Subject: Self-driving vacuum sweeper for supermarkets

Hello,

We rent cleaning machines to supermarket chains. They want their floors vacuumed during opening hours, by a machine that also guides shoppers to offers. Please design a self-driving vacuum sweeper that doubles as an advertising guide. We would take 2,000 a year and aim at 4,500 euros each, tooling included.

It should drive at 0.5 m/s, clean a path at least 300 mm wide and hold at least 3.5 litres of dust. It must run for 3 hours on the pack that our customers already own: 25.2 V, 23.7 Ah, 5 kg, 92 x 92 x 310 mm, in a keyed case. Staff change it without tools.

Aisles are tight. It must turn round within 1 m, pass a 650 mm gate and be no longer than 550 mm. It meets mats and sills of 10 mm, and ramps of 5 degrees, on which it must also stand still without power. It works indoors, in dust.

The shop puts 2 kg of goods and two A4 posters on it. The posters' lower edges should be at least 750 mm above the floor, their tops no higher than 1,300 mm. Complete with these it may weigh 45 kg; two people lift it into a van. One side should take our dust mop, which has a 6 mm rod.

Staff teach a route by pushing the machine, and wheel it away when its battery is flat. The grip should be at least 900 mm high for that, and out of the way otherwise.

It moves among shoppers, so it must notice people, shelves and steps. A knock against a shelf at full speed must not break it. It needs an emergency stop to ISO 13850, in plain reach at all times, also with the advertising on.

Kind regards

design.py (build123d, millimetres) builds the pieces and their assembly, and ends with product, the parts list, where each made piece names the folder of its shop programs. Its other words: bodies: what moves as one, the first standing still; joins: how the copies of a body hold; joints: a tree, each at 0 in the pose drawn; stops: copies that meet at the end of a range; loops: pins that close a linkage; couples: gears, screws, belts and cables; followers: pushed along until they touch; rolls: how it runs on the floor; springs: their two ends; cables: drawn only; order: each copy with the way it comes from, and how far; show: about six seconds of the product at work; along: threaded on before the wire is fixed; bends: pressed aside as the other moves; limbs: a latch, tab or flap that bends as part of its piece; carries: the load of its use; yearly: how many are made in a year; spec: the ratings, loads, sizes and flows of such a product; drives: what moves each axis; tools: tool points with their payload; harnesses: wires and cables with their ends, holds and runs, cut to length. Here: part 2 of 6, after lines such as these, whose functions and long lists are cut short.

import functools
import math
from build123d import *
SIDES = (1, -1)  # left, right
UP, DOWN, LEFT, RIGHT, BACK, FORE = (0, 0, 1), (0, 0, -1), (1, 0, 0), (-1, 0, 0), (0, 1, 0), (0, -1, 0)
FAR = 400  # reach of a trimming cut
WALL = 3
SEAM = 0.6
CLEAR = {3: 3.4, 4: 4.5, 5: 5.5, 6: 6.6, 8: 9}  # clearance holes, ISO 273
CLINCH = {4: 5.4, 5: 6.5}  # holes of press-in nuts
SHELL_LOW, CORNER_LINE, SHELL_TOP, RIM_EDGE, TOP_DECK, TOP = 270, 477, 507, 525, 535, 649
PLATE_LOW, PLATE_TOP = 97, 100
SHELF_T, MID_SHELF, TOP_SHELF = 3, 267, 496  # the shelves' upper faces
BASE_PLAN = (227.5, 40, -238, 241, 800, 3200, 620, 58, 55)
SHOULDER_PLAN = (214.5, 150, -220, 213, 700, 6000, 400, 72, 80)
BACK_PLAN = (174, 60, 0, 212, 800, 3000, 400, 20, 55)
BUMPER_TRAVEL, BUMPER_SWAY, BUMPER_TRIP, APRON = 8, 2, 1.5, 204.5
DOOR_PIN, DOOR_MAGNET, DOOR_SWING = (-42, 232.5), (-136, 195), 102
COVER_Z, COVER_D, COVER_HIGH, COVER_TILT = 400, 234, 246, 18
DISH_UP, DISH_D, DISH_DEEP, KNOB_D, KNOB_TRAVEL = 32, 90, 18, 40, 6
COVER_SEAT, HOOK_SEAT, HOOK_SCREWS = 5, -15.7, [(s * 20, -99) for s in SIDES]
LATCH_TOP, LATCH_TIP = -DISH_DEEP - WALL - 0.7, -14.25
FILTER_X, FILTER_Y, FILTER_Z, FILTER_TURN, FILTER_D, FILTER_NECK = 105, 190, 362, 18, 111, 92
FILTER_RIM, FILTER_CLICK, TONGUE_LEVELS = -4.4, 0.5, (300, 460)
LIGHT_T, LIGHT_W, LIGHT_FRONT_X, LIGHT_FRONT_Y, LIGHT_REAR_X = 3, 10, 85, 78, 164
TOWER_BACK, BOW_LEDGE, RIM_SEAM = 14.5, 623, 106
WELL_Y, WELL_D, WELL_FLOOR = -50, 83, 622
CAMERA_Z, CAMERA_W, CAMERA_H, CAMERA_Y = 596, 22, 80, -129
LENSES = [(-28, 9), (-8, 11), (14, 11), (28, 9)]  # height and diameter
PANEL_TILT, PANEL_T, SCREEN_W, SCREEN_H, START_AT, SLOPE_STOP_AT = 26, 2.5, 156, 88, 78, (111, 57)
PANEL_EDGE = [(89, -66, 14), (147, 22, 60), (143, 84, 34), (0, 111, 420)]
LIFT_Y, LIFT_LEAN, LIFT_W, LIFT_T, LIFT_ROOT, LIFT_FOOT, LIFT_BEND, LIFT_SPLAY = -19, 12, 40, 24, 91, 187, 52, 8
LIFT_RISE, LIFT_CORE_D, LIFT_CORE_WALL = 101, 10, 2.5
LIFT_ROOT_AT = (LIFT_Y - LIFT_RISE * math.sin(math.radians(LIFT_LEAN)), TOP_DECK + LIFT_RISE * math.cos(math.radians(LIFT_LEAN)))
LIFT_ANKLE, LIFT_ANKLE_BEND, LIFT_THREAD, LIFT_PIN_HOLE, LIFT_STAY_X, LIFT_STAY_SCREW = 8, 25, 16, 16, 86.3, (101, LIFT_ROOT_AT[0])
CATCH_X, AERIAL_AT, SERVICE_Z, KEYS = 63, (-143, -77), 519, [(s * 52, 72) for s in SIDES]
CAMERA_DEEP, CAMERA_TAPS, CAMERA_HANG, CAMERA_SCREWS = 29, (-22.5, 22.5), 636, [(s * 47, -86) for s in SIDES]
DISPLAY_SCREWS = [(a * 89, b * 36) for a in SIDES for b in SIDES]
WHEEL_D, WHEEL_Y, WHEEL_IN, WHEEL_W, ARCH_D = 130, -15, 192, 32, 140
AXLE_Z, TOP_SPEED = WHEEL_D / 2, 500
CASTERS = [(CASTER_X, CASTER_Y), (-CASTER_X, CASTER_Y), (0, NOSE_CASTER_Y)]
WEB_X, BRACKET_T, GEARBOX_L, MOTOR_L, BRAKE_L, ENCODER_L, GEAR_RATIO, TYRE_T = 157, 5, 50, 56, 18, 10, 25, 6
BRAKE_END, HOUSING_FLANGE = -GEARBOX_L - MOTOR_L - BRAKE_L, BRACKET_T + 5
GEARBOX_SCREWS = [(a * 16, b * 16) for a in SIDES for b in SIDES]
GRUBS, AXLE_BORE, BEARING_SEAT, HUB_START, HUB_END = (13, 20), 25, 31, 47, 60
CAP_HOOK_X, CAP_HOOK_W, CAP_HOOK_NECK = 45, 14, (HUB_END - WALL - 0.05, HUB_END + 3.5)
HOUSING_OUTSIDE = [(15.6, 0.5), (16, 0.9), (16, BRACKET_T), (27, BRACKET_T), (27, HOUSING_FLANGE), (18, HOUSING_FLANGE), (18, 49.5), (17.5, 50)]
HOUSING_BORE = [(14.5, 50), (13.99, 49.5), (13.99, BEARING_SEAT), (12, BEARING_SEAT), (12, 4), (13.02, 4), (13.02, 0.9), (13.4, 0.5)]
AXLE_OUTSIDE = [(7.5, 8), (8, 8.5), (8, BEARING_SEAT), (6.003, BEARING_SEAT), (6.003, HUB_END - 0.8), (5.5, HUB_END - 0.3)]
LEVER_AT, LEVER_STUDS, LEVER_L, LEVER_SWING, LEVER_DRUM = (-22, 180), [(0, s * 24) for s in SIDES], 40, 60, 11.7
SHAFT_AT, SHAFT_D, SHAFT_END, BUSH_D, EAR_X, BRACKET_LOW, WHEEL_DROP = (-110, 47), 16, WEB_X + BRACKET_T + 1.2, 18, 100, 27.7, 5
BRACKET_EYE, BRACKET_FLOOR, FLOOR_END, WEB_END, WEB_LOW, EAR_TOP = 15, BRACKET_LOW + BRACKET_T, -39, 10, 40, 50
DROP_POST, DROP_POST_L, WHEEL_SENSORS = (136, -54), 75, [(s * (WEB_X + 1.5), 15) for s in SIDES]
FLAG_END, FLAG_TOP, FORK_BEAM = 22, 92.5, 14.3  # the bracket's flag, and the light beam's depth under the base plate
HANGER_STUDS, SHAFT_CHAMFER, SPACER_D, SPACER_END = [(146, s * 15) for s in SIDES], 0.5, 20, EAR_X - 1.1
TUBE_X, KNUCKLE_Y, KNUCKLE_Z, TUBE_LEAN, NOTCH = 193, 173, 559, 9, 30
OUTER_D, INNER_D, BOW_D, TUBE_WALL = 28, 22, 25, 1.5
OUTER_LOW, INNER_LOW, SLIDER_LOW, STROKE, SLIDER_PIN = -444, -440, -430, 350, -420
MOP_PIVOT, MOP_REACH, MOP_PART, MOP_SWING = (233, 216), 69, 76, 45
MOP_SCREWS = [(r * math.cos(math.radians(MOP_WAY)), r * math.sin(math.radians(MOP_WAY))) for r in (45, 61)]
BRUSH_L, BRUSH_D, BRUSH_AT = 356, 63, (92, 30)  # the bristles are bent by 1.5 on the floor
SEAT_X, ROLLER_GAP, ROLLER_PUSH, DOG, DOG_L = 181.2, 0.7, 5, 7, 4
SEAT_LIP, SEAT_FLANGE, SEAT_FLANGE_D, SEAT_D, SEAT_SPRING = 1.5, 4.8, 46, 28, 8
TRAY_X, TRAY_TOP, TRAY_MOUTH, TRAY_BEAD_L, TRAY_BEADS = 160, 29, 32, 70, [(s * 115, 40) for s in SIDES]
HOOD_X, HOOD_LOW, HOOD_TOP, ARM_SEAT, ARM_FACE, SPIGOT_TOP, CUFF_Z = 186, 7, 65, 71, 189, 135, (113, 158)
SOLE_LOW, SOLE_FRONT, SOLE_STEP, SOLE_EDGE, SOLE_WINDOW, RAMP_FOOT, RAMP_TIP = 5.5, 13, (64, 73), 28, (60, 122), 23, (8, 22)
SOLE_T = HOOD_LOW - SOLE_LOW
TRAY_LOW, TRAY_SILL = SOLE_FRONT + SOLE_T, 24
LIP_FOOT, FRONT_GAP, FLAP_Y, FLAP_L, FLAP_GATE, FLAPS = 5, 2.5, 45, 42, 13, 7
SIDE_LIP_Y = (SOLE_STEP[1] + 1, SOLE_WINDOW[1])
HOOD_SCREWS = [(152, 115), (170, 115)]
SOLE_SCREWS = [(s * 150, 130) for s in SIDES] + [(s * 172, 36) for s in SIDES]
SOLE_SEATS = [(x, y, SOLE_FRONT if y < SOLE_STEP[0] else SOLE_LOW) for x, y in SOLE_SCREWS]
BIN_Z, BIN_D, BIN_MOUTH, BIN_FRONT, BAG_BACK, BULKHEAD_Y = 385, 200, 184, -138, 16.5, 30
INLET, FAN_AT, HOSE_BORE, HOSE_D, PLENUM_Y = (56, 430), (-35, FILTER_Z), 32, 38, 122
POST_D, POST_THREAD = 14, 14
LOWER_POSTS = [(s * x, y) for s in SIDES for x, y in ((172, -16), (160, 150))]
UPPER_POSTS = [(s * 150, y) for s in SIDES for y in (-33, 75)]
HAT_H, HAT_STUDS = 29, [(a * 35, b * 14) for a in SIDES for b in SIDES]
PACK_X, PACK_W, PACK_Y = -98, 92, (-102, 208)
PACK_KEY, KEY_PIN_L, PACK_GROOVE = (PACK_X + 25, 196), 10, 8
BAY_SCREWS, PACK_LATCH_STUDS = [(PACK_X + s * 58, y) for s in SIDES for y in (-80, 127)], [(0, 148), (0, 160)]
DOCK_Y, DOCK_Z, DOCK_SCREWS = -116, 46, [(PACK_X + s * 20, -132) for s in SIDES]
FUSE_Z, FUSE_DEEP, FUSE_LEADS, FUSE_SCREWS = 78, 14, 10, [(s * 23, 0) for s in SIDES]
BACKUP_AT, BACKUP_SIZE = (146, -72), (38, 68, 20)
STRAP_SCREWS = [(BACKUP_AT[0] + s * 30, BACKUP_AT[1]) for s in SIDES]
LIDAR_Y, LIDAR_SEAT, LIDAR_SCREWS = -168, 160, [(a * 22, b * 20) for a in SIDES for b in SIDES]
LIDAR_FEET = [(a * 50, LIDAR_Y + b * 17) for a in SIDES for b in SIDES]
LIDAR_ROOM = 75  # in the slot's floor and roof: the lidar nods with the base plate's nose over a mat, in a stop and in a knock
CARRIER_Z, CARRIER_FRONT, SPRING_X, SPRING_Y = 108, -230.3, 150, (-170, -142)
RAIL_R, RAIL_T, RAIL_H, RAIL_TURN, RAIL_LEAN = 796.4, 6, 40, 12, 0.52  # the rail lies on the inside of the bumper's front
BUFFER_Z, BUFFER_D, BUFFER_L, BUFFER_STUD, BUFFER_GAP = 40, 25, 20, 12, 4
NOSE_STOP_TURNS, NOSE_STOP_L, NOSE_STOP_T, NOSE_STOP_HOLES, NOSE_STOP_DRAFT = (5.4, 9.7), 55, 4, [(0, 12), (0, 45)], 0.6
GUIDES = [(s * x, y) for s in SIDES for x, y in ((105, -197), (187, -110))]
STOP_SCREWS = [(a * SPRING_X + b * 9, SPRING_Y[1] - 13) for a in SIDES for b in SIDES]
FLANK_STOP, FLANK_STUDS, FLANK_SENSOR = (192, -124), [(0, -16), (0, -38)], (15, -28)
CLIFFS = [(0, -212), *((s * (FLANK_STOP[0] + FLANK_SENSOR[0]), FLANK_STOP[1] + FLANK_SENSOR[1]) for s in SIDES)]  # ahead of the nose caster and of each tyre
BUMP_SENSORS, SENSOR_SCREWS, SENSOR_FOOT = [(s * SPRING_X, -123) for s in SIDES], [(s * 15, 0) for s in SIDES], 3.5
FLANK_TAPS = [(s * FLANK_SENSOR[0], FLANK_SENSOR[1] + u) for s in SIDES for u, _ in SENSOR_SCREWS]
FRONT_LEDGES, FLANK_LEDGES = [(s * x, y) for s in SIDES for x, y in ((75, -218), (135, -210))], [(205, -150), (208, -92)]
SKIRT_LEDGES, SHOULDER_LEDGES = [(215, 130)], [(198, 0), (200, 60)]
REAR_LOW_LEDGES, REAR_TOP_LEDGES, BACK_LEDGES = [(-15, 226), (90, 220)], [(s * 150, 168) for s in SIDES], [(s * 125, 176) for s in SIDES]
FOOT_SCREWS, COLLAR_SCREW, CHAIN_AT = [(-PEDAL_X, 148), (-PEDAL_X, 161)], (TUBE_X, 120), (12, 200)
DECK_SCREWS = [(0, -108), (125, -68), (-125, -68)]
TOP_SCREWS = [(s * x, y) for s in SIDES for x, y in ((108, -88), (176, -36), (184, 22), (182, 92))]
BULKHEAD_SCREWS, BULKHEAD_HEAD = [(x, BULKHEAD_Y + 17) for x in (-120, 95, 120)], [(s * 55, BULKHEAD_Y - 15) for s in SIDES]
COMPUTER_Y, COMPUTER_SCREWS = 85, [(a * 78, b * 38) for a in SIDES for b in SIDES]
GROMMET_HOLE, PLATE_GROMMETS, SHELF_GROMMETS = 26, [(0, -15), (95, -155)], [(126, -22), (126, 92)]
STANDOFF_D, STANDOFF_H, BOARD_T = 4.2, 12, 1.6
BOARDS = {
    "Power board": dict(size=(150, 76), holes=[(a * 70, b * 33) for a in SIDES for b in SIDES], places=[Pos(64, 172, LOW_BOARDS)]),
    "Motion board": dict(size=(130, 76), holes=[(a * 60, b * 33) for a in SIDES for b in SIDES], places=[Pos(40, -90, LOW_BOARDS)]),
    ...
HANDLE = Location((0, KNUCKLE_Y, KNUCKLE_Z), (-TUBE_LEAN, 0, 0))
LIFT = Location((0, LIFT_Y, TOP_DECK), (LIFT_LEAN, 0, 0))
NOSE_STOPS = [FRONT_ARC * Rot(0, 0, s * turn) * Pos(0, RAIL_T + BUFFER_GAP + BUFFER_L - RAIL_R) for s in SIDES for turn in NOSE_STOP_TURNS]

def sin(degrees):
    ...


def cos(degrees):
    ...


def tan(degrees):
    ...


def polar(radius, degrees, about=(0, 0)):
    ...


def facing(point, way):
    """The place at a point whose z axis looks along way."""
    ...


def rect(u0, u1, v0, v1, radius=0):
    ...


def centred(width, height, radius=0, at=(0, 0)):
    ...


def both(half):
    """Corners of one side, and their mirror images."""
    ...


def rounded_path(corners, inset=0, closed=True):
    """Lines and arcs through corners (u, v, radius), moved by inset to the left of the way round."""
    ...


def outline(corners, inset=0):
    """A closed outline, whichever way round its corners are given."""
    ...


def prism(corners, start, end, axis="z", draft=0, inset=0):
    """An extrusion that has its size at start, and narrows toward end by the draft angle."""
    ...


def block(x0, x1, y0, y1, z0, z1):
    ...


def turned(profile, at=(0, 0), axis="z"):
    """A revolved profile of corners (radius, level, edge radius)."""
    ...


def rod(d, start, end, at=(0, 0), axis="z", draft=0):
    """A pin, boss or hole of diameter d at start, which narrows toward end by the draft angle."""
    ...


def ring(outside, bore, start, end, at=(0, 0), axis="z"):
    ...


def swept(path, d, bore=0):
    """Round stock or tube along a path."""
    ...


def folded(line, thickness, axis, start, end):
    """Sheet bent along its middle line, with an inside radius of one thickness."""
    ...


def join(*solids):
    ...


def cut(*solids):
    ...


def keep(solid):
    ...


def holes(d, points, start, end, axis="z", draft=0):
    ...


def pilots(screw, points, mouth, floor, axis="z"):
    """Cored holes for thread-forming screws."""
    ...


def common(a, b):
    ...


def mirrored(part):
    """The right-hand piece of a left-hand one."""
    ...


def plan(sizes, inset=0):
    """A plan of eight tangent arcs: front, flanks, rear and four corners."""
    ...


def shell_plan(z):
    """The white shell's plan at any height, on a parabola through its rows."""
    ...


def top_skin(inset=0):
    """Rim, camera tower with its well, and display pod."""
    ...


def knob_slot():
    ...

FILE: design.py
def make_bin_knob():
    """Pressed down, it draws the latch. Its stem runs in the dish's slot."""
    with BuildPart() as knob:
        r = KNOB_D / 2
        add(turned([(0, 15), (r - 1, 15, 3), (r, 0), (r - 2.2, 0), (r - 3.1, 12.8, 1), (0, 12.8)]))
        join(prism(centred(11.8, 22, 2.5), LATCH_TOP + DISH_DEEP - 0.05, 13.5, draft=-0.6))
        cut(*(prism(centred(8, 4.5, 1, (0, s * 6.8)), -4, 12.8, draft=0.6) for s in SIDES))
        cut(*(prism(centred(1.6, 5, 0.5, (s * 3.6, 0)), -4, 8, draft=0.6) for s in SIDES))
        pilots(2.9, [(0, 0)], -4, 12.8)
    return knob.part


def make_bin_latch():
    """Screwed behind the knob, it hooks behind the top of the shell's mouth. Two ribs stiffen it against the seal."""
    back = LATCH_TOP - WALL
    ridge = prism([(-10, back + 1), (DISH_UP, back - 7), (DISH_UP + 15, back - 7), (87, back - 1), (87.1, back + 1)], -10, 10, "x")
    with BuildPart() as latch:
        add(prism(both([(1.8, -22, 1), (1.8, -14), (10, -14, 2), (10, 88.9)]), back, LATCH_TOP))
        join(prism(rect(-10, 10, 85.9, 88.9), LATCH_TOP, LATCH_TIP, draft=1))
        join(*(common(ridge, prism(centred(2.4, FAR, at=(s * 8, 0)), back + 1, back - 8, draft=1)) for s in SIDES))
        join(*(prism(centred(7.7, 4.2, 1, (0, DISH_UP + s * 6.8)), LATCH_TOP, LATCH_TOP + 1.5) for s in SIDES))
        holes(3.2, [(0, DISH_UP)], back - 1, LATCH_TOP + 1)
    return latch.part


def make_knob_seal():
    """The latch slides on it, and shuts the knob's slot."""
    with BuildPart() as seal:
        add(prism(knob_slot(), 0, 1, inset=-3.8))
        cut(prism(knob_slot(), 0, 1, inset=-0.3))
    return seal.part


def make_cover_hook():
    """Hooks behind the bottom of the shell's mouth."""
    with BuildPart() as hook:
        with BuildSketch(Plane.XY.offset(HOOK_SEAT - 1.5)):
            add(Face(outline(both([(10, -112, 2), (25, -103, 2), (25, -93, 3)]))))
            pierce(3.2, HOOK_SCREWS)
        extrude(amount=1.5)
    return hook.part


def filter_lug_windows():
    return [Rot(0, 0, a) * prism(rect(FILTER_NECK / 2 - 2, FILTER_NECK / 2 + 3.4, -6.4, 6.4), -8, 1, draft=-1).cut(rod(FILTER_NECK - 0.4, -9, 2, draft=0.6)) for a in (0, 120, 240)]


def filter_cover_body(inset=0):
    """A disc with three sunk sectors, between which the fingers take hold."""
    wedge = prism([(7, 0, 7), polar(70, 60, (7, 0)), (80, 0), polar(70, -60, (7, 0))], 1, -4 - inset, draft=10, inset=-inset)
    sector = common(wedge, rod(87 + 2 * inset, 1, -10, draft=10))
    return rod(FILTER_D - 2 * inset, FILTER_RIM, -inset, draft=1).cut(*(Rot(0, 0, a) * sector for a in (60, 180, 300)))


def make_filter_cover():
    r = FILTER_NECK / 2
    vents = [polar(radius, middle + step * (k - (count - 1) / 2)) for middle in (60, 180, 300)
             for radius, count, step in ((19, 2, 34), (28.5, 4, 22), (38, 6, 16.5)) for k in range(count)]
    with BuildPart() as cover:
        add(filter_cover_body())
        join(turned([(0, FILTER_RIM + 0.2), (r, FILTER_RIM + 0.2), (r - 0.3, -26), (0, -26)]))
        wedges = [Rot(0, 0, a) * prism([(7, 0, 7), polar(70, 60, (7, 0)), (80, 0), polar(70, -60, (7, 0))], 1, -6.2, draft=10, inset=-2.2) for a in (60, 180, 300)]
        cut(rod(FILTER_NECK - 4.4, -27, -2.2, draft=0.6).cut(*wedges))
        cut(turned([(r - 0.02, -6), (r + 0.04, -2.2), (FILTER_D / 2 - 2.8, -2.2), (FILTER_D / 2 - 2.1, -6)]))
        join(*(Rot(0, 0, a) * block(r - 1.5, r + 3, -6, 6, -10.5, -8) for a in (0, 120, 240)))  # bayonet lugs
        cut(*filter_lug_windows())
        cut(*(Rot(0, 0, a) * prism(rect(r + 1, r + 3.4, -6, 6), -0.8, 1, draft=-1) for a in (60, 180, 300)))  # three blind slots between the lugs' windows
        holes(7.5, vents, -8, 0)
    return cover.part


# ---------------------------------------------------------------- Top

def light_zone(rear):
    """Where a light guide lies in the seam under the top."""
    z = SHELL_TOP + LIGHT_T
    return block(-LIGHT_REAR_X, LIGHT_REAR_X, 150, FAR, SHELL_TOP, z) if rear else block(LIGHT_FRONT_X, FAR, -FAR, LIGHT_FRONT_Y, SHELL_TOP, z)


def light_guide(sizes, rear):
    with BuildPart() as guide:
        extrude(Face(plan(sizes, -0.8), [plan(sizes, LIGHT_W)]).moved(Pos(0, 0, SHELL_TOP)), LIGHT_T, UP)
        keep(light_zone(rear))
    return guide.part


def make_left_light_guide():
    return light_guide(shell_plan(SHELL_TOP + 1), rear=False)


def make_right_light_guide():
    return mirrored(make_left_light_guide())


def make_rear_light_guide():
    return light_guide(BACK_PLAN, rear=True)


def camera_slot(start, end, inset=0):
    return prism(centred(CAMERA_W, CAMERA_H, CAMERA_W / 2, (0, CAMERA_Z)), start, end, "y", inset=inset)


def top_notches():
    """The light guides and the top of the bin cover lie in notches of the rim."""
    return [light_zone(True), light_zone(False), light_zone(False).mirror(Plane.YZ), rod(COVER_D + 3, -120, -FAR, (0, COVER_Z), "y")]


def service_opening(end):
    """The hole of the service socket, and the recess of its flange."""
    face = BACK_PLAN[3] - 1
    return prism(centred(13, 6, 1, (0, SERVICE_Z)), face - 4, face, "y").fuse(prism(centred(18.4, 7.4, 1, (0, SERVICE_Z)), face, end, "y"))


def make_top_cover():
    with BuildPart() as cover:
        add(top_skin())
        cut(top_skin(WALL))
        cut(block(-FAR, FAR, -FAR, FAR, 0, SHELL_TOP))
        cut(*top_notches())
        cut(prism(both([(96, 55, 6), (96, 152, 6), (60, 152, 4), (60, 177, 5), (22, 177, 2), (22, 190, 10)]), TOP_DECK + 10, TOP))  # under the display panel
        cut(*(prism(centred(SEAM, 60, at=(s * RIM_SEAM, -130)), SHELL_TOP, TOP_DECK - 1).cut(top_skin(0.4)) for s in SIDES))  # a fine line down the rim at each side of the tower
        cut(camera_slot(-150, -120, 0.6))
        holes(22.3, [(0, WELL_Y)], WELL_FLOOR - 5, TOP)  # IEC 60947-5-1 panel hole
        cut(SLOPE_STOP * rod(22.3, 0, -10))  # the second stop button clamps the display panel to the cover
        join(*(rod(8, TOP_SHELF, TOP_DECK - 1, p, draft=-0.7) for p in TOP_SCREWS))
        pilots(3.9, TOP_SCREWS, TOP_SHELF, TOP_DECK - WALL)
        join(*(rod(8, CAMERA_HANG, TOP - 1, p, draft=-1) for p in CAMERA_SCREWS))
        pilots(3.9, CAMERA_SCREWS, CAMERA_HANG, TOP - WALL)
        for s in SIDES:
            holes(LIFT_CORE_D + 3, [(s * (LIFT_FOOT + 0.5), LIFT_Y + 0.8)], TOP_DECK - 6, TOP_DECK + 3)  # the lift handles' cores and pins pass to the frame
            holes(CLEAR[6], [LIFT_ROOT_AT], s * (LIFT_ROOT - 6), s * (LIFT_ROOT + 3), "x")
            cut(prism(centred(22.4, 20, 2, (s * CATCH_X, 10)), TOP - 1.2, TOP + 1))  # seats of the bow's catches
            holes(4, [(s * CATCH_X + d, 5) for d in (-6, 6)], TOP - 5, TOP)
        cut(prism(centred(30, 18, 2, AERIAL_AT), TOP_DECK - 1, TOP_DECK + 1))  # seat of the aerial's window
        cut(service_opening(BACK_PLAN[3] + 5))
    return cover.part


def make_display_panel():
    with BuildPart() as panel:
        add(prism(both(PANEL_EDGE), -PANEL_T, 0, draft=1))
        cut(prism(centred(SCREEN_W + 0.6, SCREEN_H + 0.6, 1), -5, 5))
        holes(22.3, [(0, START_AT), SLOPE_STOP_AT], -5, 5)  # IEC 60947-5-1 panel holes
        holes(9, KEYS, -5, 5)  # the plugs of the two suction keys
        join(*(rod(6.5, -1, -9, p, draft=1) for p in DISPLAY_SCREWS))
        pilots(2.9, DISPLAY_SCREWS, -9, -1.4)
    return panel.part


def make_camera_bezel():
    with BuildPart() as bezel:
        add(camera_slot(CAMERA_Y - 1.5, CAMERA_Y + 1.5, 0.65))
        cut(camera_slot(CAMERA_Y - 2, CAMERA_Y + 5, 2.7))
    return bezel.part


def make_camera_window():
    with BuildPart() as pane:
        add(camera_slot(CAMERA_Y - 0.5, CAMERA_Y + 1.5, 2.75))
        cut(*(rod(d + 0.6, CAMERA_Y - 1, CAMERA_Y + 2, (0, CAMERA_Z + z), "y") for z, d in LENSES))
    return pane.part


def make_bow_catch():
    """A soft lip that overhangs the groove. The bow snaps under it, and lies there without rattling."""
    with BuildPart() as catch:
        add(prism(rect(-11, 11, 0.2, 20.4, 2), 0, 2))
        join(*(rod(3.8, 0, -1.8, (d, 5)) for d in (-6, 6)))
    return catch.part


def make_aerial_window():
    with BuildPart() as pane:
        with BuildSketch():
            RectangleRounded(29.4, 17.4, 2)
        extrude(amount=1)
    return pane.part


def make_port_flap():
    """Covers the service socket in the rear rim, and is the upper foot when the robot lies on its back."""
    with BuildPart() as flap:
        add(prism(centred(44, 12, 3), 0, 9, draft=1.5))
        cut(*(prism(centred(6, 6, 1, (s * x, 0)), 0, 6, draft=3) for s in SIDES for x in (8, 16)))
        join(prism(centred(8.6, 2.8, 0.5), 0, -2.8))  # plugs the USB-C mouth
        cut(prism(centred(7, 1.2, 0.3), -2.8, 5, draft=1))
    return flap.part


def lift_corners(beyond=0):
    """The middle line of the left lift handle, from the deck to the tower."""
    knee = LIFT_FOOT - LIFT_RISE * tan(LIFT_SPLAY)
    return [(LIFT_FOOT + beyond * sin(LIFT_SPLAY), -beyond * cos(LIFT_SPLAY)), (knee, LIFT_RISE, LIFT_BEND), (LIFT_ROOT + 0.15 - beyond, LIFT_RISE)]


def lift_path(beyond=0):
    return Plane.XZ * rounded_path(lift_corners(beyond), closed=False)


def lift_core_corners():
    """The middle line of the left core as (point, bend radius): upright from the top shelf, then along the handle to the tower."""
    ankle, knee, root = ((LIFT * Pos(u, 0, v)).position for u, v, *_ in (lift_corners(LIFT_ANKLE)[0], *lift_corners()[1:]))
    return [(Vector(ankle.X, ankle.Y, TOP_SHELF), 0), (ankle, LIFT_ANKLE_BEND), (knee, LIFT_BEND), (root, 0)]


LIFT_FEET = [(s * foot.X, foot.Y) for foot, _ in lift_core_corners()[:1] for s in SIDES]


def lift_body(inset=0):
    path = lift_path(15 + inset)
    section = both([(LIFT_T / 2 - 1, -LIFT_W / 2, 8), (LIFT_T / 2, 0), (LIFT_T / 2 - 1, LIFT_W / 2, 8)])
    end = Plane(path @ 0, x_dir=(cos(LIFT_SPLAY), 0, sin(LIFT_SPLAY)), z_dir=path % 0)
    return Solid.sweep(end * Face(outline(section, inset)), path)


def under_lift():
    return LIFT.inverse() * block(0, FAR, -FAR, FAR, 0, TOP_DECK + 0.2)


@functools.cache
def lift_half(way):
    """The front (-1) or rear (1) half of the left lift handle. The halves are welded together round a steel core."""
    with BuildPart() as half:
        add(lift_body())
        cut(lift_body(2.5))
        for place in (Pos(LIFT_FOOT, 0, 0) * Rot(0, -LIFT_SPLAY, 0) * Pos(0, 0, 25), Pos(LIFT_ROOT + 18, 0, LIFT_RISE) * Rot(0, 90, 0)):
            rib = prism(centred(40, 1.6), 0, way * 25, "y", draft=-0.6)
            join(common(place * rib, lift_body(1)))
        keep(block(LIFT_ROOT + 0.4, FAR, 0, way * FAR, -FAR, FAR))
        cut(under_lift(), swept(lift_path(5), LIFT_CORE_D + 0.1))
    return half.part


def make_left_lift_front():
    return lift_half(-1)


def make_left_lift_rear():
    return lift_half(1)


def make_right_lift_front():
    return mirrored(lift_half(-1))


def make_right_lift_rear():
    return mirrored(lift_half(1))


@functools.cache
def make_left_lift_core():
    """Bent steel tube. Its tapped foot is screwed to the top shelf, and its root sits on the pin of a stay."""
    corners = lift_core_corners()
    edges, here = [], corners[0][0]
    for (before, _), (point, radius), (after, _) in zip(corners, corners[1:], corners[2:]):
        come, go = (point - before).normalized(), (after - point).normalized()
        leg = radius * tan(come.get_angle(go) / 2)
        edges += [Edge.make_line(here, point - come * leg), Edge.make_tangent_arc(point - come * leg, come, point + go * leg)]
        here = point + go * leg
    with BuildPart() as core:
        add(swept(Wire([*edges, Edge.make_line(here, corners[-1][0])]), LIFT_CORE_D, LIFT_CORE_D - 2 * LIFT_CORE_WALL))
        cut(Pos(corners[0][0]) * rod(6, 0, LIFT_THREAD), facing(corners[-1][0], LEFT) * rod(6.2, 0, LIFT_PIN_HOLE))
    return core.part


def make_right_lift_core():
    return mirrored(make_left_lift_core())


def make_lift_stay():
    """Stands inside the tower, and ties a lift handle's root to the top shelf."""
    with BuildPart() as stay:
        add(folded(*FOLDS["Lift stay"], -10, 10))
        holes(6, [(0, LIFT_ROOT_AT[1])], LIFT_STAY_X - 2, LIFT_STAY_X + 2, "x")
        holes(CLINCH[5], [(LIFT_STAY_SCREW[0], 0)], TOP_SHELF - 1, TOP_SHELF + 4)
    return stay.part


# ---------------------------------------------------------------- Frame

def shifted(points, about):
    return [(about[0] + x, about[1] + y) for x, y in points]


def board_holes(name):
    """Where a board's standoffs stand in plan, for all its copies."""
    return [tuple((place * Pos(*hole)).position)[:2] for place in BOARDS[name]["places"] for hole in BOARDS[name]["holes"]]


def on_both_sides(points):
    return [(s * x, y) for s in SIDES for x, y in points]


def pierce(d, points):
    """Round holes in the sketch of a plate."""
    with Locations(*points):
        Circle(d / 2, mode=Mode.SUBTRACT)


def window(corners):
    add(Face(outline(corners)), mode=Mode.SUBTRACT)


PLATE_STUDS = (on_both_sides(shifted(HANGER_STUDS, (0, SHAFT_AT[0])) + shifted(FLANK_STUDS, FLANK_STOP)) + [p for caster in CASTERS for p in shifted(HAT_STUDS, caster)]
               + shifted(LEVER_STUDS, LEVER_AT))
NOSE_STUDS = [tuple((stop * Pos(*p)).position)[:2] for stop in NOSE_STOPS for p in NOSE_STOP_HOLES]
NUTS_UNDER_PLATE = BAY_SCREWS + DOCK_SCREWS + LIDAR_FEET + STOP_SCREWS + STRAP_SCREWS + FOOT_SCREWS
NUTS_ON_PLATE = REAR_LOW_LEDGES + on_both_sides(SKIRT_LEDGES) + shifted(MOP_SCREWS, MOP_PIVOT) + [CHAIN_AT]


def make_base_plate():
    with BuildPart() as plate:
        with BuildSketch(Plane.XY.offset(PLATE_LOW)):
            add(Face(plan(BASE_PLAN, WALL + SEAM)))
            window(rect(-FAR, FAR, -FAR, 0))
            add(Face(plan(BASE_PLAN, BUMPER_TRAVEL + 6)))
            window(rect(-FAR, FAR, -FAR, CARRIER_FRONT + BUMPER_TRAVEL + 2.3))
            for s in SIDES:  # wheels and deck arms
                window([(s * x, y, r) for x, y, r in ((FAR, -85, 0), (183, -85, 5), (183, 10, 0), (178.5, 16, 0), (178.5, 123, 5), (FAR, 123, 0))])
            window(rect(98, 185, 40, 94, 6))  # brush motor
            window(rect(-FAR, -156, 177, FAR, 12))  # room for a foot over the pedal
            pierce(HOSE_D + 20, [(INLET[0], BRUSH_AT[0])])
            pierce(GROMMET_HOLE, PLATE_GROMMETS)
            pierce(CLEAR[6], LOWER_POSTS)
            pierce(5, PLATE_STUDS + NOSE_STUDS + on_both_sides([DROP_POST]))
            pierce(6, [PACK_KEY])
            pierce(CLINCH[5], GUIDES)
            pierce(CLINCH[4], NUTS_UNDER_PLATE + NUTS_ON_PLATE)
            pierce(10, REAR_TOP_LEDGES)  # a long driver reaches the rear cover's upper screws
            pierce(CLEAR[4], [(-x, y) for x, y in FOOT_SCREWS])
            pierce(3, [p for sensor in CLIFFS[:1] + BUMP_SENSORS + WHEEL_SENSORS for p in shifted(SENSOR_SCREWS, sensor)] + [DOOR_PIN])
            pierce(STANDOFF_D, board_holes("Power board") + board_holes("Motion board") + board_holes("Driver board"))
        extrude(amount=PLATE_TOP - PLATE_LOW)
    return plate.part


def make_mid_shelf():
    """Carries the air path, and roofs the lidar slot."""
    with BuildPart() as shelf:
        with BuildSketch(Plane.XY.offset(MID_SHELF - SHELF_T)):
            add(Face(plan(SHOULDER_PLAN, 5)))
            for s in SIDES:
                window(rect(s * 170, s * FAR, 88, FAR, 4))
            window(rect(-110, 90, -80, 10, 12))
            window(rect(-130, 10, 70, 165, 12))
            pierce(LIDAR_ROOM, [(0, LIDAR_Y)])
            pierce(HOSE_D + 20, [(INLET[0], BRUSH_AT[0])])
            pierce(GROMMET_HOLE, SHELF_GROMMETS)
            pierce(CLEAR[6], LOWER_POSTS + UPPER_POSTS)
            pierce(CLEAR[4], DECK_SCREWS)
            pierce(CLINCH[4], BULKHEAD_SCREWS + REAR_TOP_LEDGES + on_both_sides(SHOULDER_LEDGES))
        extrude(amount=SHELF_T)
    return shelf.part


def make_top_shelf():
    with BuildPart() as shelf:
        with BuildSketch(Plane.XY.offset(TOP_SHELF - SHELF_T)):
            add(Face(plan(shell_plan(TOP_SHELF), 10)))
            window(rect(-FAR, FAR, 128, FAR))
            add(Face(plan(BACK_PLAN, 5)))
            with Locations(*LIFT_FEET):
                Circle(10)
            window(rect(-70, 70, -115, -65, 12))
            pierce(GROMMET_HOLE, SHELF_GROMMETS)
            pierce(CLEAR[6], UPPER_POSTS + LIFT_FEET)
            pierce(CLEAR[5], on_both_sides([LIFT_STAY_SCREW]))
            pierce(CLEAR[4], TOP_SCREWS + BULKHEAD_HEAD)
            pierce(CLINCH[5], on_both_sides([COLLAR_SCREW]))
            pierce(CLINCH[4], BACK_LEDGES + shifted(COMPUTER_SCREWS, (0, COMPUTER_Y)))
            pierce(STANDOFF_D, board_holes("Top board") + board_holes("Light board"))
        extrude(amount=SHELF_T)
    return shelf.part


def post(length):
    with BuildPart() as bar:
        Cylinder(POST_D / 2, length, align=(Align.CENTER, Align.CENTER, Align.MIN))
        cut(rod(6, 0, POST_THREAD), rod(6, length, length - POST_THREAD))
    return bar.part


def make_lower_post():
    return post(MID_SHELF - SHELF_T - PLATE_TOP)


def make_upper_post():
    return post(TOP_SHELF - SHELF_T - MID_SHELF)


def hat(half, flange, height, thickness):
    """A top-hat section along y that stands on z = 0. Half is the half width inside, height is over all."""
    x, t = half + thickness / 2, thickness / 2
    return both([(flange, t), (x, t), (x, height - t)]), thickness, "y"


def angle(foot, height, thickness):
    """An angle across x: its upright ends at y = 0, and its foot runs forward on z = 0."""
    t = thickness / 2
    return [(-foot, t), (-t, t), (-t, height)], thickness, "x"


def stay_section():
    """A Z whose top stands square to the handle tube."""
    _, y, z = (HANDLE * Pos(0, 0, OUTER_LOW + 8)).position
    return [(168, PLATE_TOP + 1), (135, PLATE_TOP + 1), (135, z - (135 - y) * tan(TUBE_LEAN)), (84, z + (y - 84) * tan(TUBE_LEAN))], 2, "x"


# Folded sections: middle line, thickness, and the axis along the bends
CAMERA_BACK = CAMERA_Y + CAMERA_DEEP + 0.75
BULKHEAD_TOP = TOP_SHELF - SHELF_T - 1
FOLDS = {
    "Caster bracket": hat(17, 43, HAT_H, 3),
    "Lidar bracket": hat(36, 58, LIDAR_SEAT - PLATE_TOP, 2),
    "Battery bay": hat(PACK_W / 2 + 1, 65, PACK_W + 2.8, 1.5),
    "Battery strap": hat(19.5, 36, BACKUP_SIZE[2] + 1.5, 1.5),
    "Dock bracket": angle(26, FUSE_Z + 10, 2),
    "Spring stop": angle(24, 17, 2),
    "Tube stay": stay_section(),
    "Camera bracket": ([(CAMERA_BACK + 21, CAMERA_HANG - 0.75), (CAMERA_BACK, CAMERA_HANG - 0.75), (CAMERA_BACK, CAMERA_Z - 32)], 1.5, "x"),
    "Drive bracket": ([(x + BRACKET_T / 2, z) for x, z in ((EAR_X, SHAFT_AT[1] + BRACKET_EYE), (EAR_X, BRACKET_LOW + BRACKET_T / 2),
                                                           (WEB_X, BRACKET_LOW + BRACKET_T / 2), (WEB_X, PLATE_LOW))], BRACKET_T, "y"),
    "Shaft hanger": ([(136, PLATE_LOW - 1.5), (SHAFT_END + 1.5, PLATE_LOW - 1.5), (SHAFT_END + 1.5, SHAFT_AT[1] - 11)], 3, "y"),
    "Flank stop": ([(-48, PLATE_LOW - 1.5), (-1.5, PLATE_LOW - 1.5), (-1.5, 20)], 3, "x"),
    "Lift stay": ([(109, TOP_SHELF + 1.5), (LIFT_STAY_X, TOP_SHELF + 1.5), (LIFT_STAY_X, TOP - 6)], 3, "y"),
    "Motor arm": ([(144, ARM_SEAT + 1.5), (HOOD_X + 1.5, ARM_SEAT + 1.5), (HOOD_X + 1.5, HOOD_LOW + 0.5)], 3, "y"),
    "Sole plate": ([*((y, SOLE_LOW + SOLE_T / 2) for y in (136, SOLE_STEP[1])), (SOLE_STEP[0], SOLE_FRONT + SOLE_T / 2)], SOLE_T, "x"),
    "Front sole": ([*((y, SOLE_FRONT + SOLE_T / 2) for y in (SOLE_WINDOW[0], RAMP_FOOT)), RAMP_TIP], SOLE_T, "x"),
    "Bulkhead": ([(BULKHEAD_Y + 27, MID_SHELF + 1), (BULKHEAD_Y + 1, MID_SHELF + 1), (BULKHEAD_Y + 1, BULKHEAD_TOP), (BULKHEAD_Y - 24, BULKHEAD_TOP)], 2, "x"),
    "Bumper carrier": ([(-80, CARRIER_Z + 1), (CARRIER_FRONT, CARRIER_Z + 1), (CARRIER_FRONT, BUFFER_Z + RAIL_H / 2 + 1)], 2, "x"),
}


def make_caster_bracket():
    with BuildPart() as bracket:
        add(folded(*FOLDS["Caster bracket"], -22, 22))
        holes(CLEAR[5], HAT_STUDS, -1, 4)
        holes(8.4, [(0, 0)], 10, 40)
    return bracket.part


def make_lidar_bracket():
    with BuildPart() as bracket:
        add(folded(*FOLDS["Lidar bracket"], -27, 27))
        holes(CLEAR[4], shifted(LIDAR_FEET, (0, -LIDAR_Y)), -1, 3)
        holes(CLEAR[3], LIDAR_SCREWS, 50, 70)
    return bracket.part


def make_battery_bay():
    with BuildPart() as bay:
        add(folded(*FOLDS["Battery bay"], -95, 135))
        holes(CLEAR[4], shifted(BAY_SCREWS, (-PACK_X, 0)), -1, 3)
    return bay.part


def make_door_plate():
    """Spot-welded to the bay's roof, it reaches back to the door's hinge pin and magnet, and carries the pack's latch."""
    x, y = DOOR_PIN[0] - PACK_X, DOOR_PIN[1]
    with BuildPart() as plate:
        with BuildSketch():
            add(Face(outline([(-42, 105, 3), (-42, 213.6, 2), (-14, 213.6, 2), (-14, 196, 3), (14, 196, 3), (x - 3, y + 3.5, 3), (x + 4.5, y + 3.5, 3.5), (x + 4.5, 160), (42, 105, 3)])))
            pierce(3.2, [(x, y)])
            pierce(3, PACK_LATCH_STUDS)
        extrude(amount=1.5)
    return plate.part


def pack_hook():
    end = PACK_Y[1]
    return [(end, 0), (end + 0.1, -7.3), (end + 2.5, -7.3), (end + 13, 1.5)]


def make_pack_latch():
    """A thumb lifts it; the pack's own edge lifts it on the way in."""
    end = pack_hook()[0][0]
    with BuildPart() as latch:
        profile = [(142, 0), *pack_hook(), (end + 13, 4), (end + 10, 4), (end + 3, -1), (end, 3), (170, 3), (166, 4), (142, 4)]
        add(prism(profile, -10, 10, "x"))
        keep(prism(rect(-10, 10, 142, end + 13), -7.3, 4, draft=1))
        holes(CLEAR[3], PACK_LATCH_STUDS, -1, 5, draft=-1)
    return latch.part


def make_dock_bracket():
    with BuildPart() as bracket:
        add(folded(*FOLDS["Dock bracket"], -30, 30))
        holes(CLEAR[4], shifted(DOCK_SCREWS, (-PACK_X, -DOCK_Y)), -1, 3)
        holes(CLEAR[3], [(s * 18, DOCK_Z) for s in SIDES], -3, 1, "y")
        cut(prism(centred(25, 15, 2, (0, DOCK_Z)), -3, 1, "y"))
        holes(3, shifted(FUSE_SCREWS, (0, FUSE_Z)), -3, 1, "y")
    return bracket.part


def make_battery_strap():
    with BuildPart() as strap:
        add(folded(*FOLDS["Battery strap"], -12, 12))
        holes(CLEAR[4], shifted(STRAP_SCREWS, (-BACKUP_AT[0], -BACKUP_AT[1])), -1, 3)
    return strap.part


def make_tube_stay():
    """The foot of a handle tube stands in it."""
    with BuildPart() as stay:
        add(folded(*FOLDS["Tube stay"], -20, 20))
        cut(HANDLE * rod(OUTER_D + 4.5, OUTER_LOW, OUTER_LOW + 16))
        holes(CLEAR[4], on_both_sides(shifted(FOOT_SCREWS, (-TUBE_X, 0))), PLATE_LOW, PLATE_TOP + 3)
    return stay.part


def make_camera_bracket():
    with BuildPart() as bracket:
        add(folded(*FOLDS["Camera bracket"], -56, 56))
        keep(prism(both([(14, CAMERA_Z - 32), (56, CAMERA_HANG - 24), (56, TOP)]), -FAR, 0, "y"))
        cut(prism(rect(-38, 38, CAMERA_HANG - 12, TOP, 3), -FAR, 0, "y"))  # clears the stop button's well
        holes(CLEAR[4], CAMERA_SCREWS, CAMERA_HANG - 3, CAMERA_HANG + 1)
        holes(CLEAR[3], [(0, CAMERA_Z + z) for z in CAMERA_TAPS], CAMERA_BACK - 2, CAMERA_BACK + 2, "y")
    return bracket.part


# ---------------------------------------------------------------- Bumper carrier

def make_bumper_carrier():
    """Its springs seat four V-ended slots on the bushes, so a push from the front or from a side moves it back.
    Its two tongues guide the springs and break the sensors' beams. An apron passes a light touch on the bumper's low edge up to them."""
    tip = BUMP_SENSORS[0][1] - BUMPER_TRIP
    point, half = 4 / cos(45), 4.1 + BUMPER_SWAY
    slot = both([(0, -point - BUMPER_TRAVEL, 4), (half, half - point - BUMPER_TRAVEL, 4), (half, point - half, 4), (0, point, 4)])
    x, y, edge = SPRING_X, SPRING_Y[0], CARRIER_FRONT + 5
    inner = [(66, -205, 8), (88, -182, 8), (124, -182, 5), (132, y, 5), (x - 2.5, y), (x - 2.5, tip, 0.5), (x + 2.5, tip, 0.5), (x + 2.5, y), (174, y, 5), (174, -100), (198, -70)]
    with BuildPart() as carrier:
        add(folded(*FOLDS["Bumper carrier"], -FAR, FAR))
        with BuildSketch():
            add(Face(plan(BASE_PLAN, 5)))
            window(rect(-FAR, FAR, -FAR, edge))
            add(Face(outline(rect(-62, 62, -FAR, edge))))
            window(both(inner))
            for at in GUIDES:
                window([(at[0] + u, at[1] + v, r) for u, v, r in slot])
            pierce(CLINCH[4], FRONT_LEDGES + on_both_sides(FLANK_LEDGES))
        extrude(amount=FAR, mode=Mode.INTERSECT)
    return carrier.part


def make_bumper_rail():
    """Backs the bumper's low edge. Once the sensors have tripped it meets four rubber buffers, which take a knock straight into the base plate."""
    with BuildPart() as rail:
        add(ring(2 * RAIL_R, 2 * (RAIL_R - RAIL_T), -RAIL_H / 2, RAIL_H / 2, (0, RAIL_R)))
        keep(prism(both([(0, RAIL_R), polar(2 * RAIL_R, RAIL_TURN - 90, (0, RAIL_R))]), -RAIL_H, RAIL_H))
    return rail.part


def nose_stop_body(inset=0):
    lean = (PLATE_LOW - BUFFER_Z) * tan(NOSE_STOP_DRAFT)
    return prism(rect(-BUFFER_D / 2, BUFFER_D / 2, -lean, FAR), PLATE_LOW - inset, 0, draft=-NOSE_STOP_DRAFT if inset else NOSE_STOP_DRAFT, inset=inset)


def make_nose_stop():
    """Hangs under the base plate, and carries a buffer on the web between its two gussets."""
    low, hollow = BUFFER_Z - BUFFER_D / 2, nose_stop_body(NOSE_STOP_T)
    with BuildPart() as stop:
        add(nose_stop_body())
        cut(hollow.fillet(1.5, hollow.edges()))
        keep(prism([(-5, low), (8, low), (NOSE_STOP_L, PLATE_LOW - 8), (NOSE_STOP_L + 0.2, PLATE_LOW), (-5, PLATE_LOW)], -FAR, FAR, "x"))
        holes(CLEAR[5], NOSE_STOP_HOLES, PLATE_LOW - NOSE_STOP_T, PLATE_LOW)
        holes(CLEAR[6], [(0, BUFFER_Z)], -1, 5, "y")
    return stop.part


def make_guide_bush():
    seat = CARRIER_Z - PLATE_TOP - 0.05
    with BuildPart() as bush:
        add(turned([(2.7, 0), (7.5, 0), (7.35, seat), (4, seat), (4, seat + 2), (3.7, seat + 2.3), (2.6, seat + 2.3)]))
    return bush.part


def make_spring_stop():
    with BuildPart() as stop:
        add(folded(*FOLDS["Spring stop"], -16, 16))
        holes(CLEAR[4], [(s * 9, -15) for s in SIDES], -1, 3)
        cut(prism(centred(5.6 + 2 * BUMPER_SWAY, 3, 0.3, (0, CARRIER_Z + 1 - PLATE_TOP)), -3, 1, "y"))
    return stop.part


def make_flank_stop():
    """Its edge takes a knock on the bumper's flank, down to the flank's low edge. It also carries the cliff sensor ahead of a tyre."""
    with BuildPart() as stop:
        add(folded(*FOLDS["Flank stop"], -24, 24))
        keep(prism(both([(24, 1), (24, -16), (19.5, -49)]), 0, FAR))
        holes(CLEAR[5], FLANK_STUDS, PLATE_LOW - 4, PLATE_TOP)
        holes(3, FLANK_TAPS, PLATE_LOW - 4, PLATE_TOP)
    return stop.part

# ---------------------------------------------------------------- Wheel suspension

@functools.cache
def make_left_drive_bracket():
    """A trailing arm. The robot stands on its top edge; when the casters bridge a mat, a sill or a ramp's foot, its spring takes the wheel 8.3 down, with 90 N.
    Its tail is a flag that leaves the wheel sensor's beam at 7.5. The highest step that passes under the bumper asks for 6.7."""
    front, back, top = SHAFT_AT[0] - BRACKET_EYE, SHAFT_AT[0] + BRACKET_EYE, SHAFT_AT[1] + BRACKET_EYE
    flag = [(4, FLAG_TOP, 2), (FLAG_END, FLAG_TOP, 1), (FLAG_END, 78, 2), (WEB_END, 66, 2)]
    beyond_ear = [(back, top), (back + 20, EAR_TOP), (FLOOR_END, EAR_TOP), (FLOOR_END, 0), (FAR, 0), (FAR, PLATE_LOW), (back, PLATE_LOW)]
    with BuildPart() as bracket:
        add(folded(*FOLDS["Drive bracket"], front, FLAG_END))
        keep(prism([(front, 0), (front, top, 8), (back, top), (-45, PLATE_LOW), (0, PLATE_LOW), *flag, (WEB_END, WEB_LOW, 15), (FLOOR_END, WEB_LOW + 2, 4), (FLOOR_END, 0)], 0, FAR, "x"))
        cut(prism(beyond_ear, EAR_X - 1, EAR_X + BRACKET_T + 1, "x"))
        holes(BUSH_D, [SHAFT_AT], EAR_X - 1, FAR, "x")
        holes(32.2, [(WHEEL_Y, AXLE_Z)], WEB_X - 1, FAR, "x")
        holes(CLEAR[4], shifted(GEARBOX_SCREWS, (WHEEL_Y, AXLE_Z)), WEB_X - 1, FAR, "x")
        cut(prism(centred(10.4, 11.6, 3, (DROP_POST[0], DROP_POST[1] + 1)), BRACKET_LOW - 1, BRACKET_FLOOR + 1))
    return bracket.part


def make_right_drive_bracket():
    return mirrored(make_left_drive_bracket())


def make_shaft_hanger():
    with BuildPart() as hanger:
        add(folded(*FOLDS["Shaft hanger"], -24, 24))
        keep(prism(both([(10, SHAFT_AT[1] - 11, 6), (24, 82), (24, PLATE_TOP)]), 0, FAR, "x"))
        holes(CLEAR[5], HANGER_STUDS, PLATE_LOW - 4, PLATE_TOP)
        holes(5.3, [(0, SHAFT_AT[1])], SHAFT_END - 1, SHAFT_END + 4, "x")
    return hanger.part


def make_cross_shaft():
    with BuildPart() as shaft:
        Cylinder(SHAFT_D / 2, 2 * SHAFT_END)
        chamfer(shaft.edges().filter_by(GeomType.CIRCLE), SHAFT_CHAMFER)
        cut(*(rod(5, s * SHAFT_END, s * (SHAFT_END - POST_THREAD)) for s in SIDES))
    return shaft.part


def make_shaft_spacer():
    """Keeps the two drive brackets apart."""
    with BuildPart() as spacer:
        add(ring(SPACER_D, SPACER_D - 2 * TUBE_WALL, -SPACER_END, SPACER_END))
    return spacer.part


# ---------------------------------------------------------------- Wheel drive: z runs outward from the bracket's web, y is up

def make_bearing_housing():
    with BuildPart() as housing:  # seats two 6001 bearings and a DIN 472 circlip
        add(turned(HOUSING_OUTSIDE + HOUSING_BORE))
        cut(ring(29.4, 27, HUB_START, HUB_START + 1.3))
        holes(CLEAR[4], GEARBOX_SCREWS, BRACKET_T - 1, HOUSING_FLANGE + 1)
        holes(CLEAR[4], [(0, z) for z in GRUBS], 0, -20, "y")  # a key reaches the set screws here
    return housing.part


def axle_section(start, end, play=0):
    return common(rod(12 + play, start, end), block(-10, 10, -5 - play / 2, 5 + play / 2, start, end))


def make_axle():
    with BuildPart() as axle:
        add(turned([(0, AXLE_OUTSIDE[0][1]), *AXLE_OUTSIDE, (0, AXLE_OUTSIDE[-1][1])]))
        cut(*(block(-10, 10, s * 5, s * 10, HUB_START, 70) for s in SIDES))
        cut(rod(8.02, 0, AXLE_BORE), rod(6, HUB_END - 16, HUB_END))
        holes(4, [(0, z) for z in GRUBS], 0, -20, "y")
    return axle.part


def wheel_rim():
    """The rim's face, crowned so that the tyre stays on it."""
    start, r = WHEEL_IN - WEB_X, WHEEL_D / 2 - TYRE_T
    return [(r - 0.2, start), (r, start + WHEEL_W / 2), (r - 0.2, start + WHEEL_W)]


def make_wheel_hub():
    (r, start), _, (_, end) = wheel_rim()
    web = HUB_END - WALL
    with BuildPart() as hub:
        add(turned([(0, HUB_START), (8.4, HUB_START), (8.7, web, 1), (r - 2.9, web, 1), (r - 2.5, start), *wheel_rim(), (r - 2.5, end), (r - 2.6, HUB_END), (0, HUB_END)]))
        join(*(Rot(0, 0, a + 22.5) * prism(rect(7, r - 1.5, -1, 1), web, web - 5, draft=1) for a in range(0, 360, 45)))
        cut(*(Pos(s * (CAP_HOOK_X - 1.4), 0) * prism(centred(3, CAP_HOOK_W), web, HUB_END) for s in SIDES))  # windows for the cap's hooks
        cut(axle_section(HUB_START, HUB_END, 0.1))
    return hub.part


def make_tyre():
    (_, start), _, (_, end) = wheel_rim()
    r = WHEEL_D / 2
    with BuildPart() as tyre:
        add(turned([*wheel_rim(), (r - 0.4, end, 3), (r, (start + end) / 2), (r - 0.4, start, 3)]))
    return tyre.part


def make_wheel_cap():
    r, end = wheel_rim()[-1]
    x, (barb, root) = CAP_HOOK_X, CAP_HOOK_NECK
    section = [(x - 1.4, barb - 3), (x - 0.4, barb - 3), (x + 0.6, barb), (x, barb), (x, root), (x + 0.7, root), (x + 0.8, end + 1), (x - 1.6, end + 1)]
    hook = common(prism(section, -CAP_HOOK_W, CAP_HOOK_W, "y"), prism(centred(FAR, CAP_HOOK_W), end + 2, HUB_START, draft=1))
    with BuildPart() as cap:
        add(turned([(0, end + 1), (r - 4.5, end), (r - 4.4, end - 3), (r - 3.2, end - 3), (r - 2.8, end - 2.4), (r - 2.8, end), (r + 2, end), (r + 2, end + 2, 0.8), (0, end + 3)]))
        join(hook, Rot(0, 0, 180) * hook)
    return cap.part


# ---------------------------------------------------------------- Brush deck

def hood_body(inset=0):
    section = [(26, HOOD_LOW - 10), (27, 40, 6), (80, HOOD_TOP, 20), (126, HOOD_TOP, 18), (127.2, HOOD_LOW - 10)]
    return common(prism(section, -FAR, FAR, "x", inset=inset), prism(centred(2 * HOOD_X, FAR), HOOD_LOW - inset, 80, draft=0.8, inset=inset))


def hood_openings():
    """The tray's mouth, the sole's step, the slots of the brush's seats and the hose's port."""
    (y, z), r = BRUSH_AT, SEAT_FLANGE_D / 2 + 0.3
    step = prism([(-20, 0), (SOLE_STEP[1] + 0.3, 0), (SOLE_STEP[1] + 0.3, HOOD_LOW), (SOLE_STEP[0] + 0.3, TRAY_LOW), (-20, TRAY_LOW)], -FAR, FAR, "x")
    slot = prism([(y - r - 0.5, 0), (y + r + 0.5, 0), (y + r - 0.2, z + r, r - 0.4), (y - r + 0.2, z + r, r - 0.4)], -FAR, FAR, "x").cut(block(-175, 175, 0, FAR, -1, FAR))
    return [block(-TRAY_X - 0.5, TRAY_X + 0.5, -20, 34, 0, TRAY_MOUTH), step, *slot.solids(), rod(HOSE_BORE - 3, 50, SPIGOT_TOP + 1, (INLET[0], y), draft=0.55)]


def make_brush_hood():
    with BuildPart() as hood:
        add(hood_body())
        r = HOSE_BORE / 2  # the spigot reaches up through the base plate, where a hand and a driver get at the hose's cuff
        join(turned([(0, 56), (r + 0.75, 56), (r + 0.05, SPIGOT_TOP - 2), (r - 0.7, SPIGOT_TOP), (0, SPIGOT_TOP)], (INLET[0], BRUSH_AT[0])))
        join(*(rod(8, ARM_SEAT, 58, p, draft=-1) for p in on_both_sides(HOOD_SCREWS)))
        join(*(rod(7, HOOD_LOW, 18, p, draft=1) for p in SOLE_SCREWS[:2]))
        cut(hood_body(2.5))
        join(*(common(rod(6.5, HOOD_LOW, 60, p, draft=-0.7), hood_body(1)) for p in SOLE_SCREWS[2:]))
        cut(*hood_openings())
        pilots(3.9, on_both_sides(HOOD_SCREWS), ARM_SEAT, 58)
        pilots(2.9, SOLE_SCREWS[:2], HOOD_LOW, 16.5)
        pilots(2.9, SOLE_SCREWS[2:], TRAY_LOW, TRAY_LOW + 10)
        holes(3.6, SOLE_SCREWS[2:], TRAY_LOW + 12.5, 60, draft=-0.7)
    return hood.part


def sole_holes(places):
    return [Pos(*p) * turned([(0, 0), (2.8, 0), (1.6, 1.2), (1.6, SOLE_T), (0, SOLE_T)]) for p in places]


def make_sole_plate():
    """Runs behind the brush and round both its ends, where its two noses are turned up."""
    with BuildPart() as sole:
        add(folded(*FOLDS["Sole plate"], -ARM_FACE, ARM_FACE))
        cut(prism(rect(0.2 - SEAT_X, SEAT_X - 0.2, *SOLE_WINDOW, 3), 0, 30))
        cut(*sole_holes(SOLE_SEATS[:2]))
    return sole.part


def make_front_sole():
    """Carries the tray, high enough for coarse dirt to pass under it. Its two ends are turned up like the tray's nose, and ride over sills."""
    notch = WEB_X + BRACKET_T + 1  # the drive brackets pass between the two ends
    with BuildPart() as sole:
        add(folded(*FOLDS["Front sole"], -ARM_FACE, ARM_FACE))
        cut(prism(rect(-notch, notch, -20, SOLE_EDGE, 1), 0, 30))
        cut(*(prism(centred(TRAY_BEAD_L + 2, 3, 0.5, at), 0, 30) for at in TRAY_BEADS))
        cut(*sole_holes(SOLE_SEATS[2:]))
    return sole.part


# Each lip: how far its blade hangs under the sole, how far it trails, and its length
LIPS = {"Rear lip": (SOLE_LOW, 9, 2 * HOOD_X), "Side lip": (SOLE_LOW, 9, SIDE_LIP_Y[1] - SIDE_LIP_Y[0]), "Front lip": (SOLE_FRONT - FRONT_GAP, 14, FLAP_L)}


def lip_section(drop, trail):
    """A foot under the sole, and a thin trailing blade that folds up toward it."""
    return [(0, 0), (0.6, -1), (trail, -drop), (trail + 1.8, -drop), (2.8, -1), (LIP_FOOT, -1), (LIP_FOOT, 0)]


def lip(name):
    """Rubber lips close the sole's window behind and at both ends. In front hangs a row of flaps that fold over bits to 11, with open gates between them.
    Air enters there through 1750 mm2, and through 980 with the deck set right down for a worn brush: 11 to 20 m/s at 20 L/s."""
    drop, trail, length = LIPS[name]
    with BuildPart() as strip:
        add(prism(lip_section(drop, trail), -length / 2, length / 2))
    return strip.part


def make_rear_lip():
    return lip("Rear lip")


def make_side_lip():
    return lip("Side lip")


def make_front_lip():
    return lip("Front lip")


def tray_body(inset=0):
    section = [(*RAMP_TIP, 2.5), (RAMP_FOOT, TRAY_LOW, 2.5), (59, TRAY_LOW, 2.5), (60.5, 50), (RAMP_TIP[0] - 0.6, 50)]
    return common(prism(section, -FAR, FAR, "x", inset=inset), prism(centred(2 * TRAY_X, FAR), 45, 0, draft=1, inset=inset))


def above_tray():
    return prism([(-20, TRAY_TOP), (40, TRAY_TOP), (56, TRAY_SILL), (100, TRAY_SILL), (100, 90), (-20, 90)], -FAR, FAR, "x")


def make_dirt_tray():
    """Takes what the brush throws forward, and slides out to the front. The seal in the hood's mouth presses its two beads into the sole."""
    with BuildPart() as tray:
        add(tray_body())
        cut(tray_body(1.8), above_tray())
        join(common(prism(centred(2 * FAR, 1.8, at=(0, 27.7)), TRAY_TOP, TRAY_LOW, draft=-0.6), tray_body(0.9)))  # the wall under the seal
        join(prism([(RAMP_FOOT - 1.5, TRAY_LOW + 1), (RAMP_FOOT + 2.4, SOLE_FRONT - 0.1), (SOLE_EDGE - 0.4, SOLE_FRONT - 0.1), (SOLE_EDGE - 0.3, TRAY_LOW + 1)], 2 - TRAY_X, TRAY_X - 2, "x"))  # hides the sole's edge
        section = both([(1.45, TRAY_LOW), (1.4, TRAY_LOW - 0.5), (1.1, TRAY_LOW - 0.8)])
        join(*(Pos(*p) * prism(section, -TRAY_BEAD_L / 2, TRAY_BEAD_L / 2, "x") for p in TRAY_BEADS))
    return tray.part
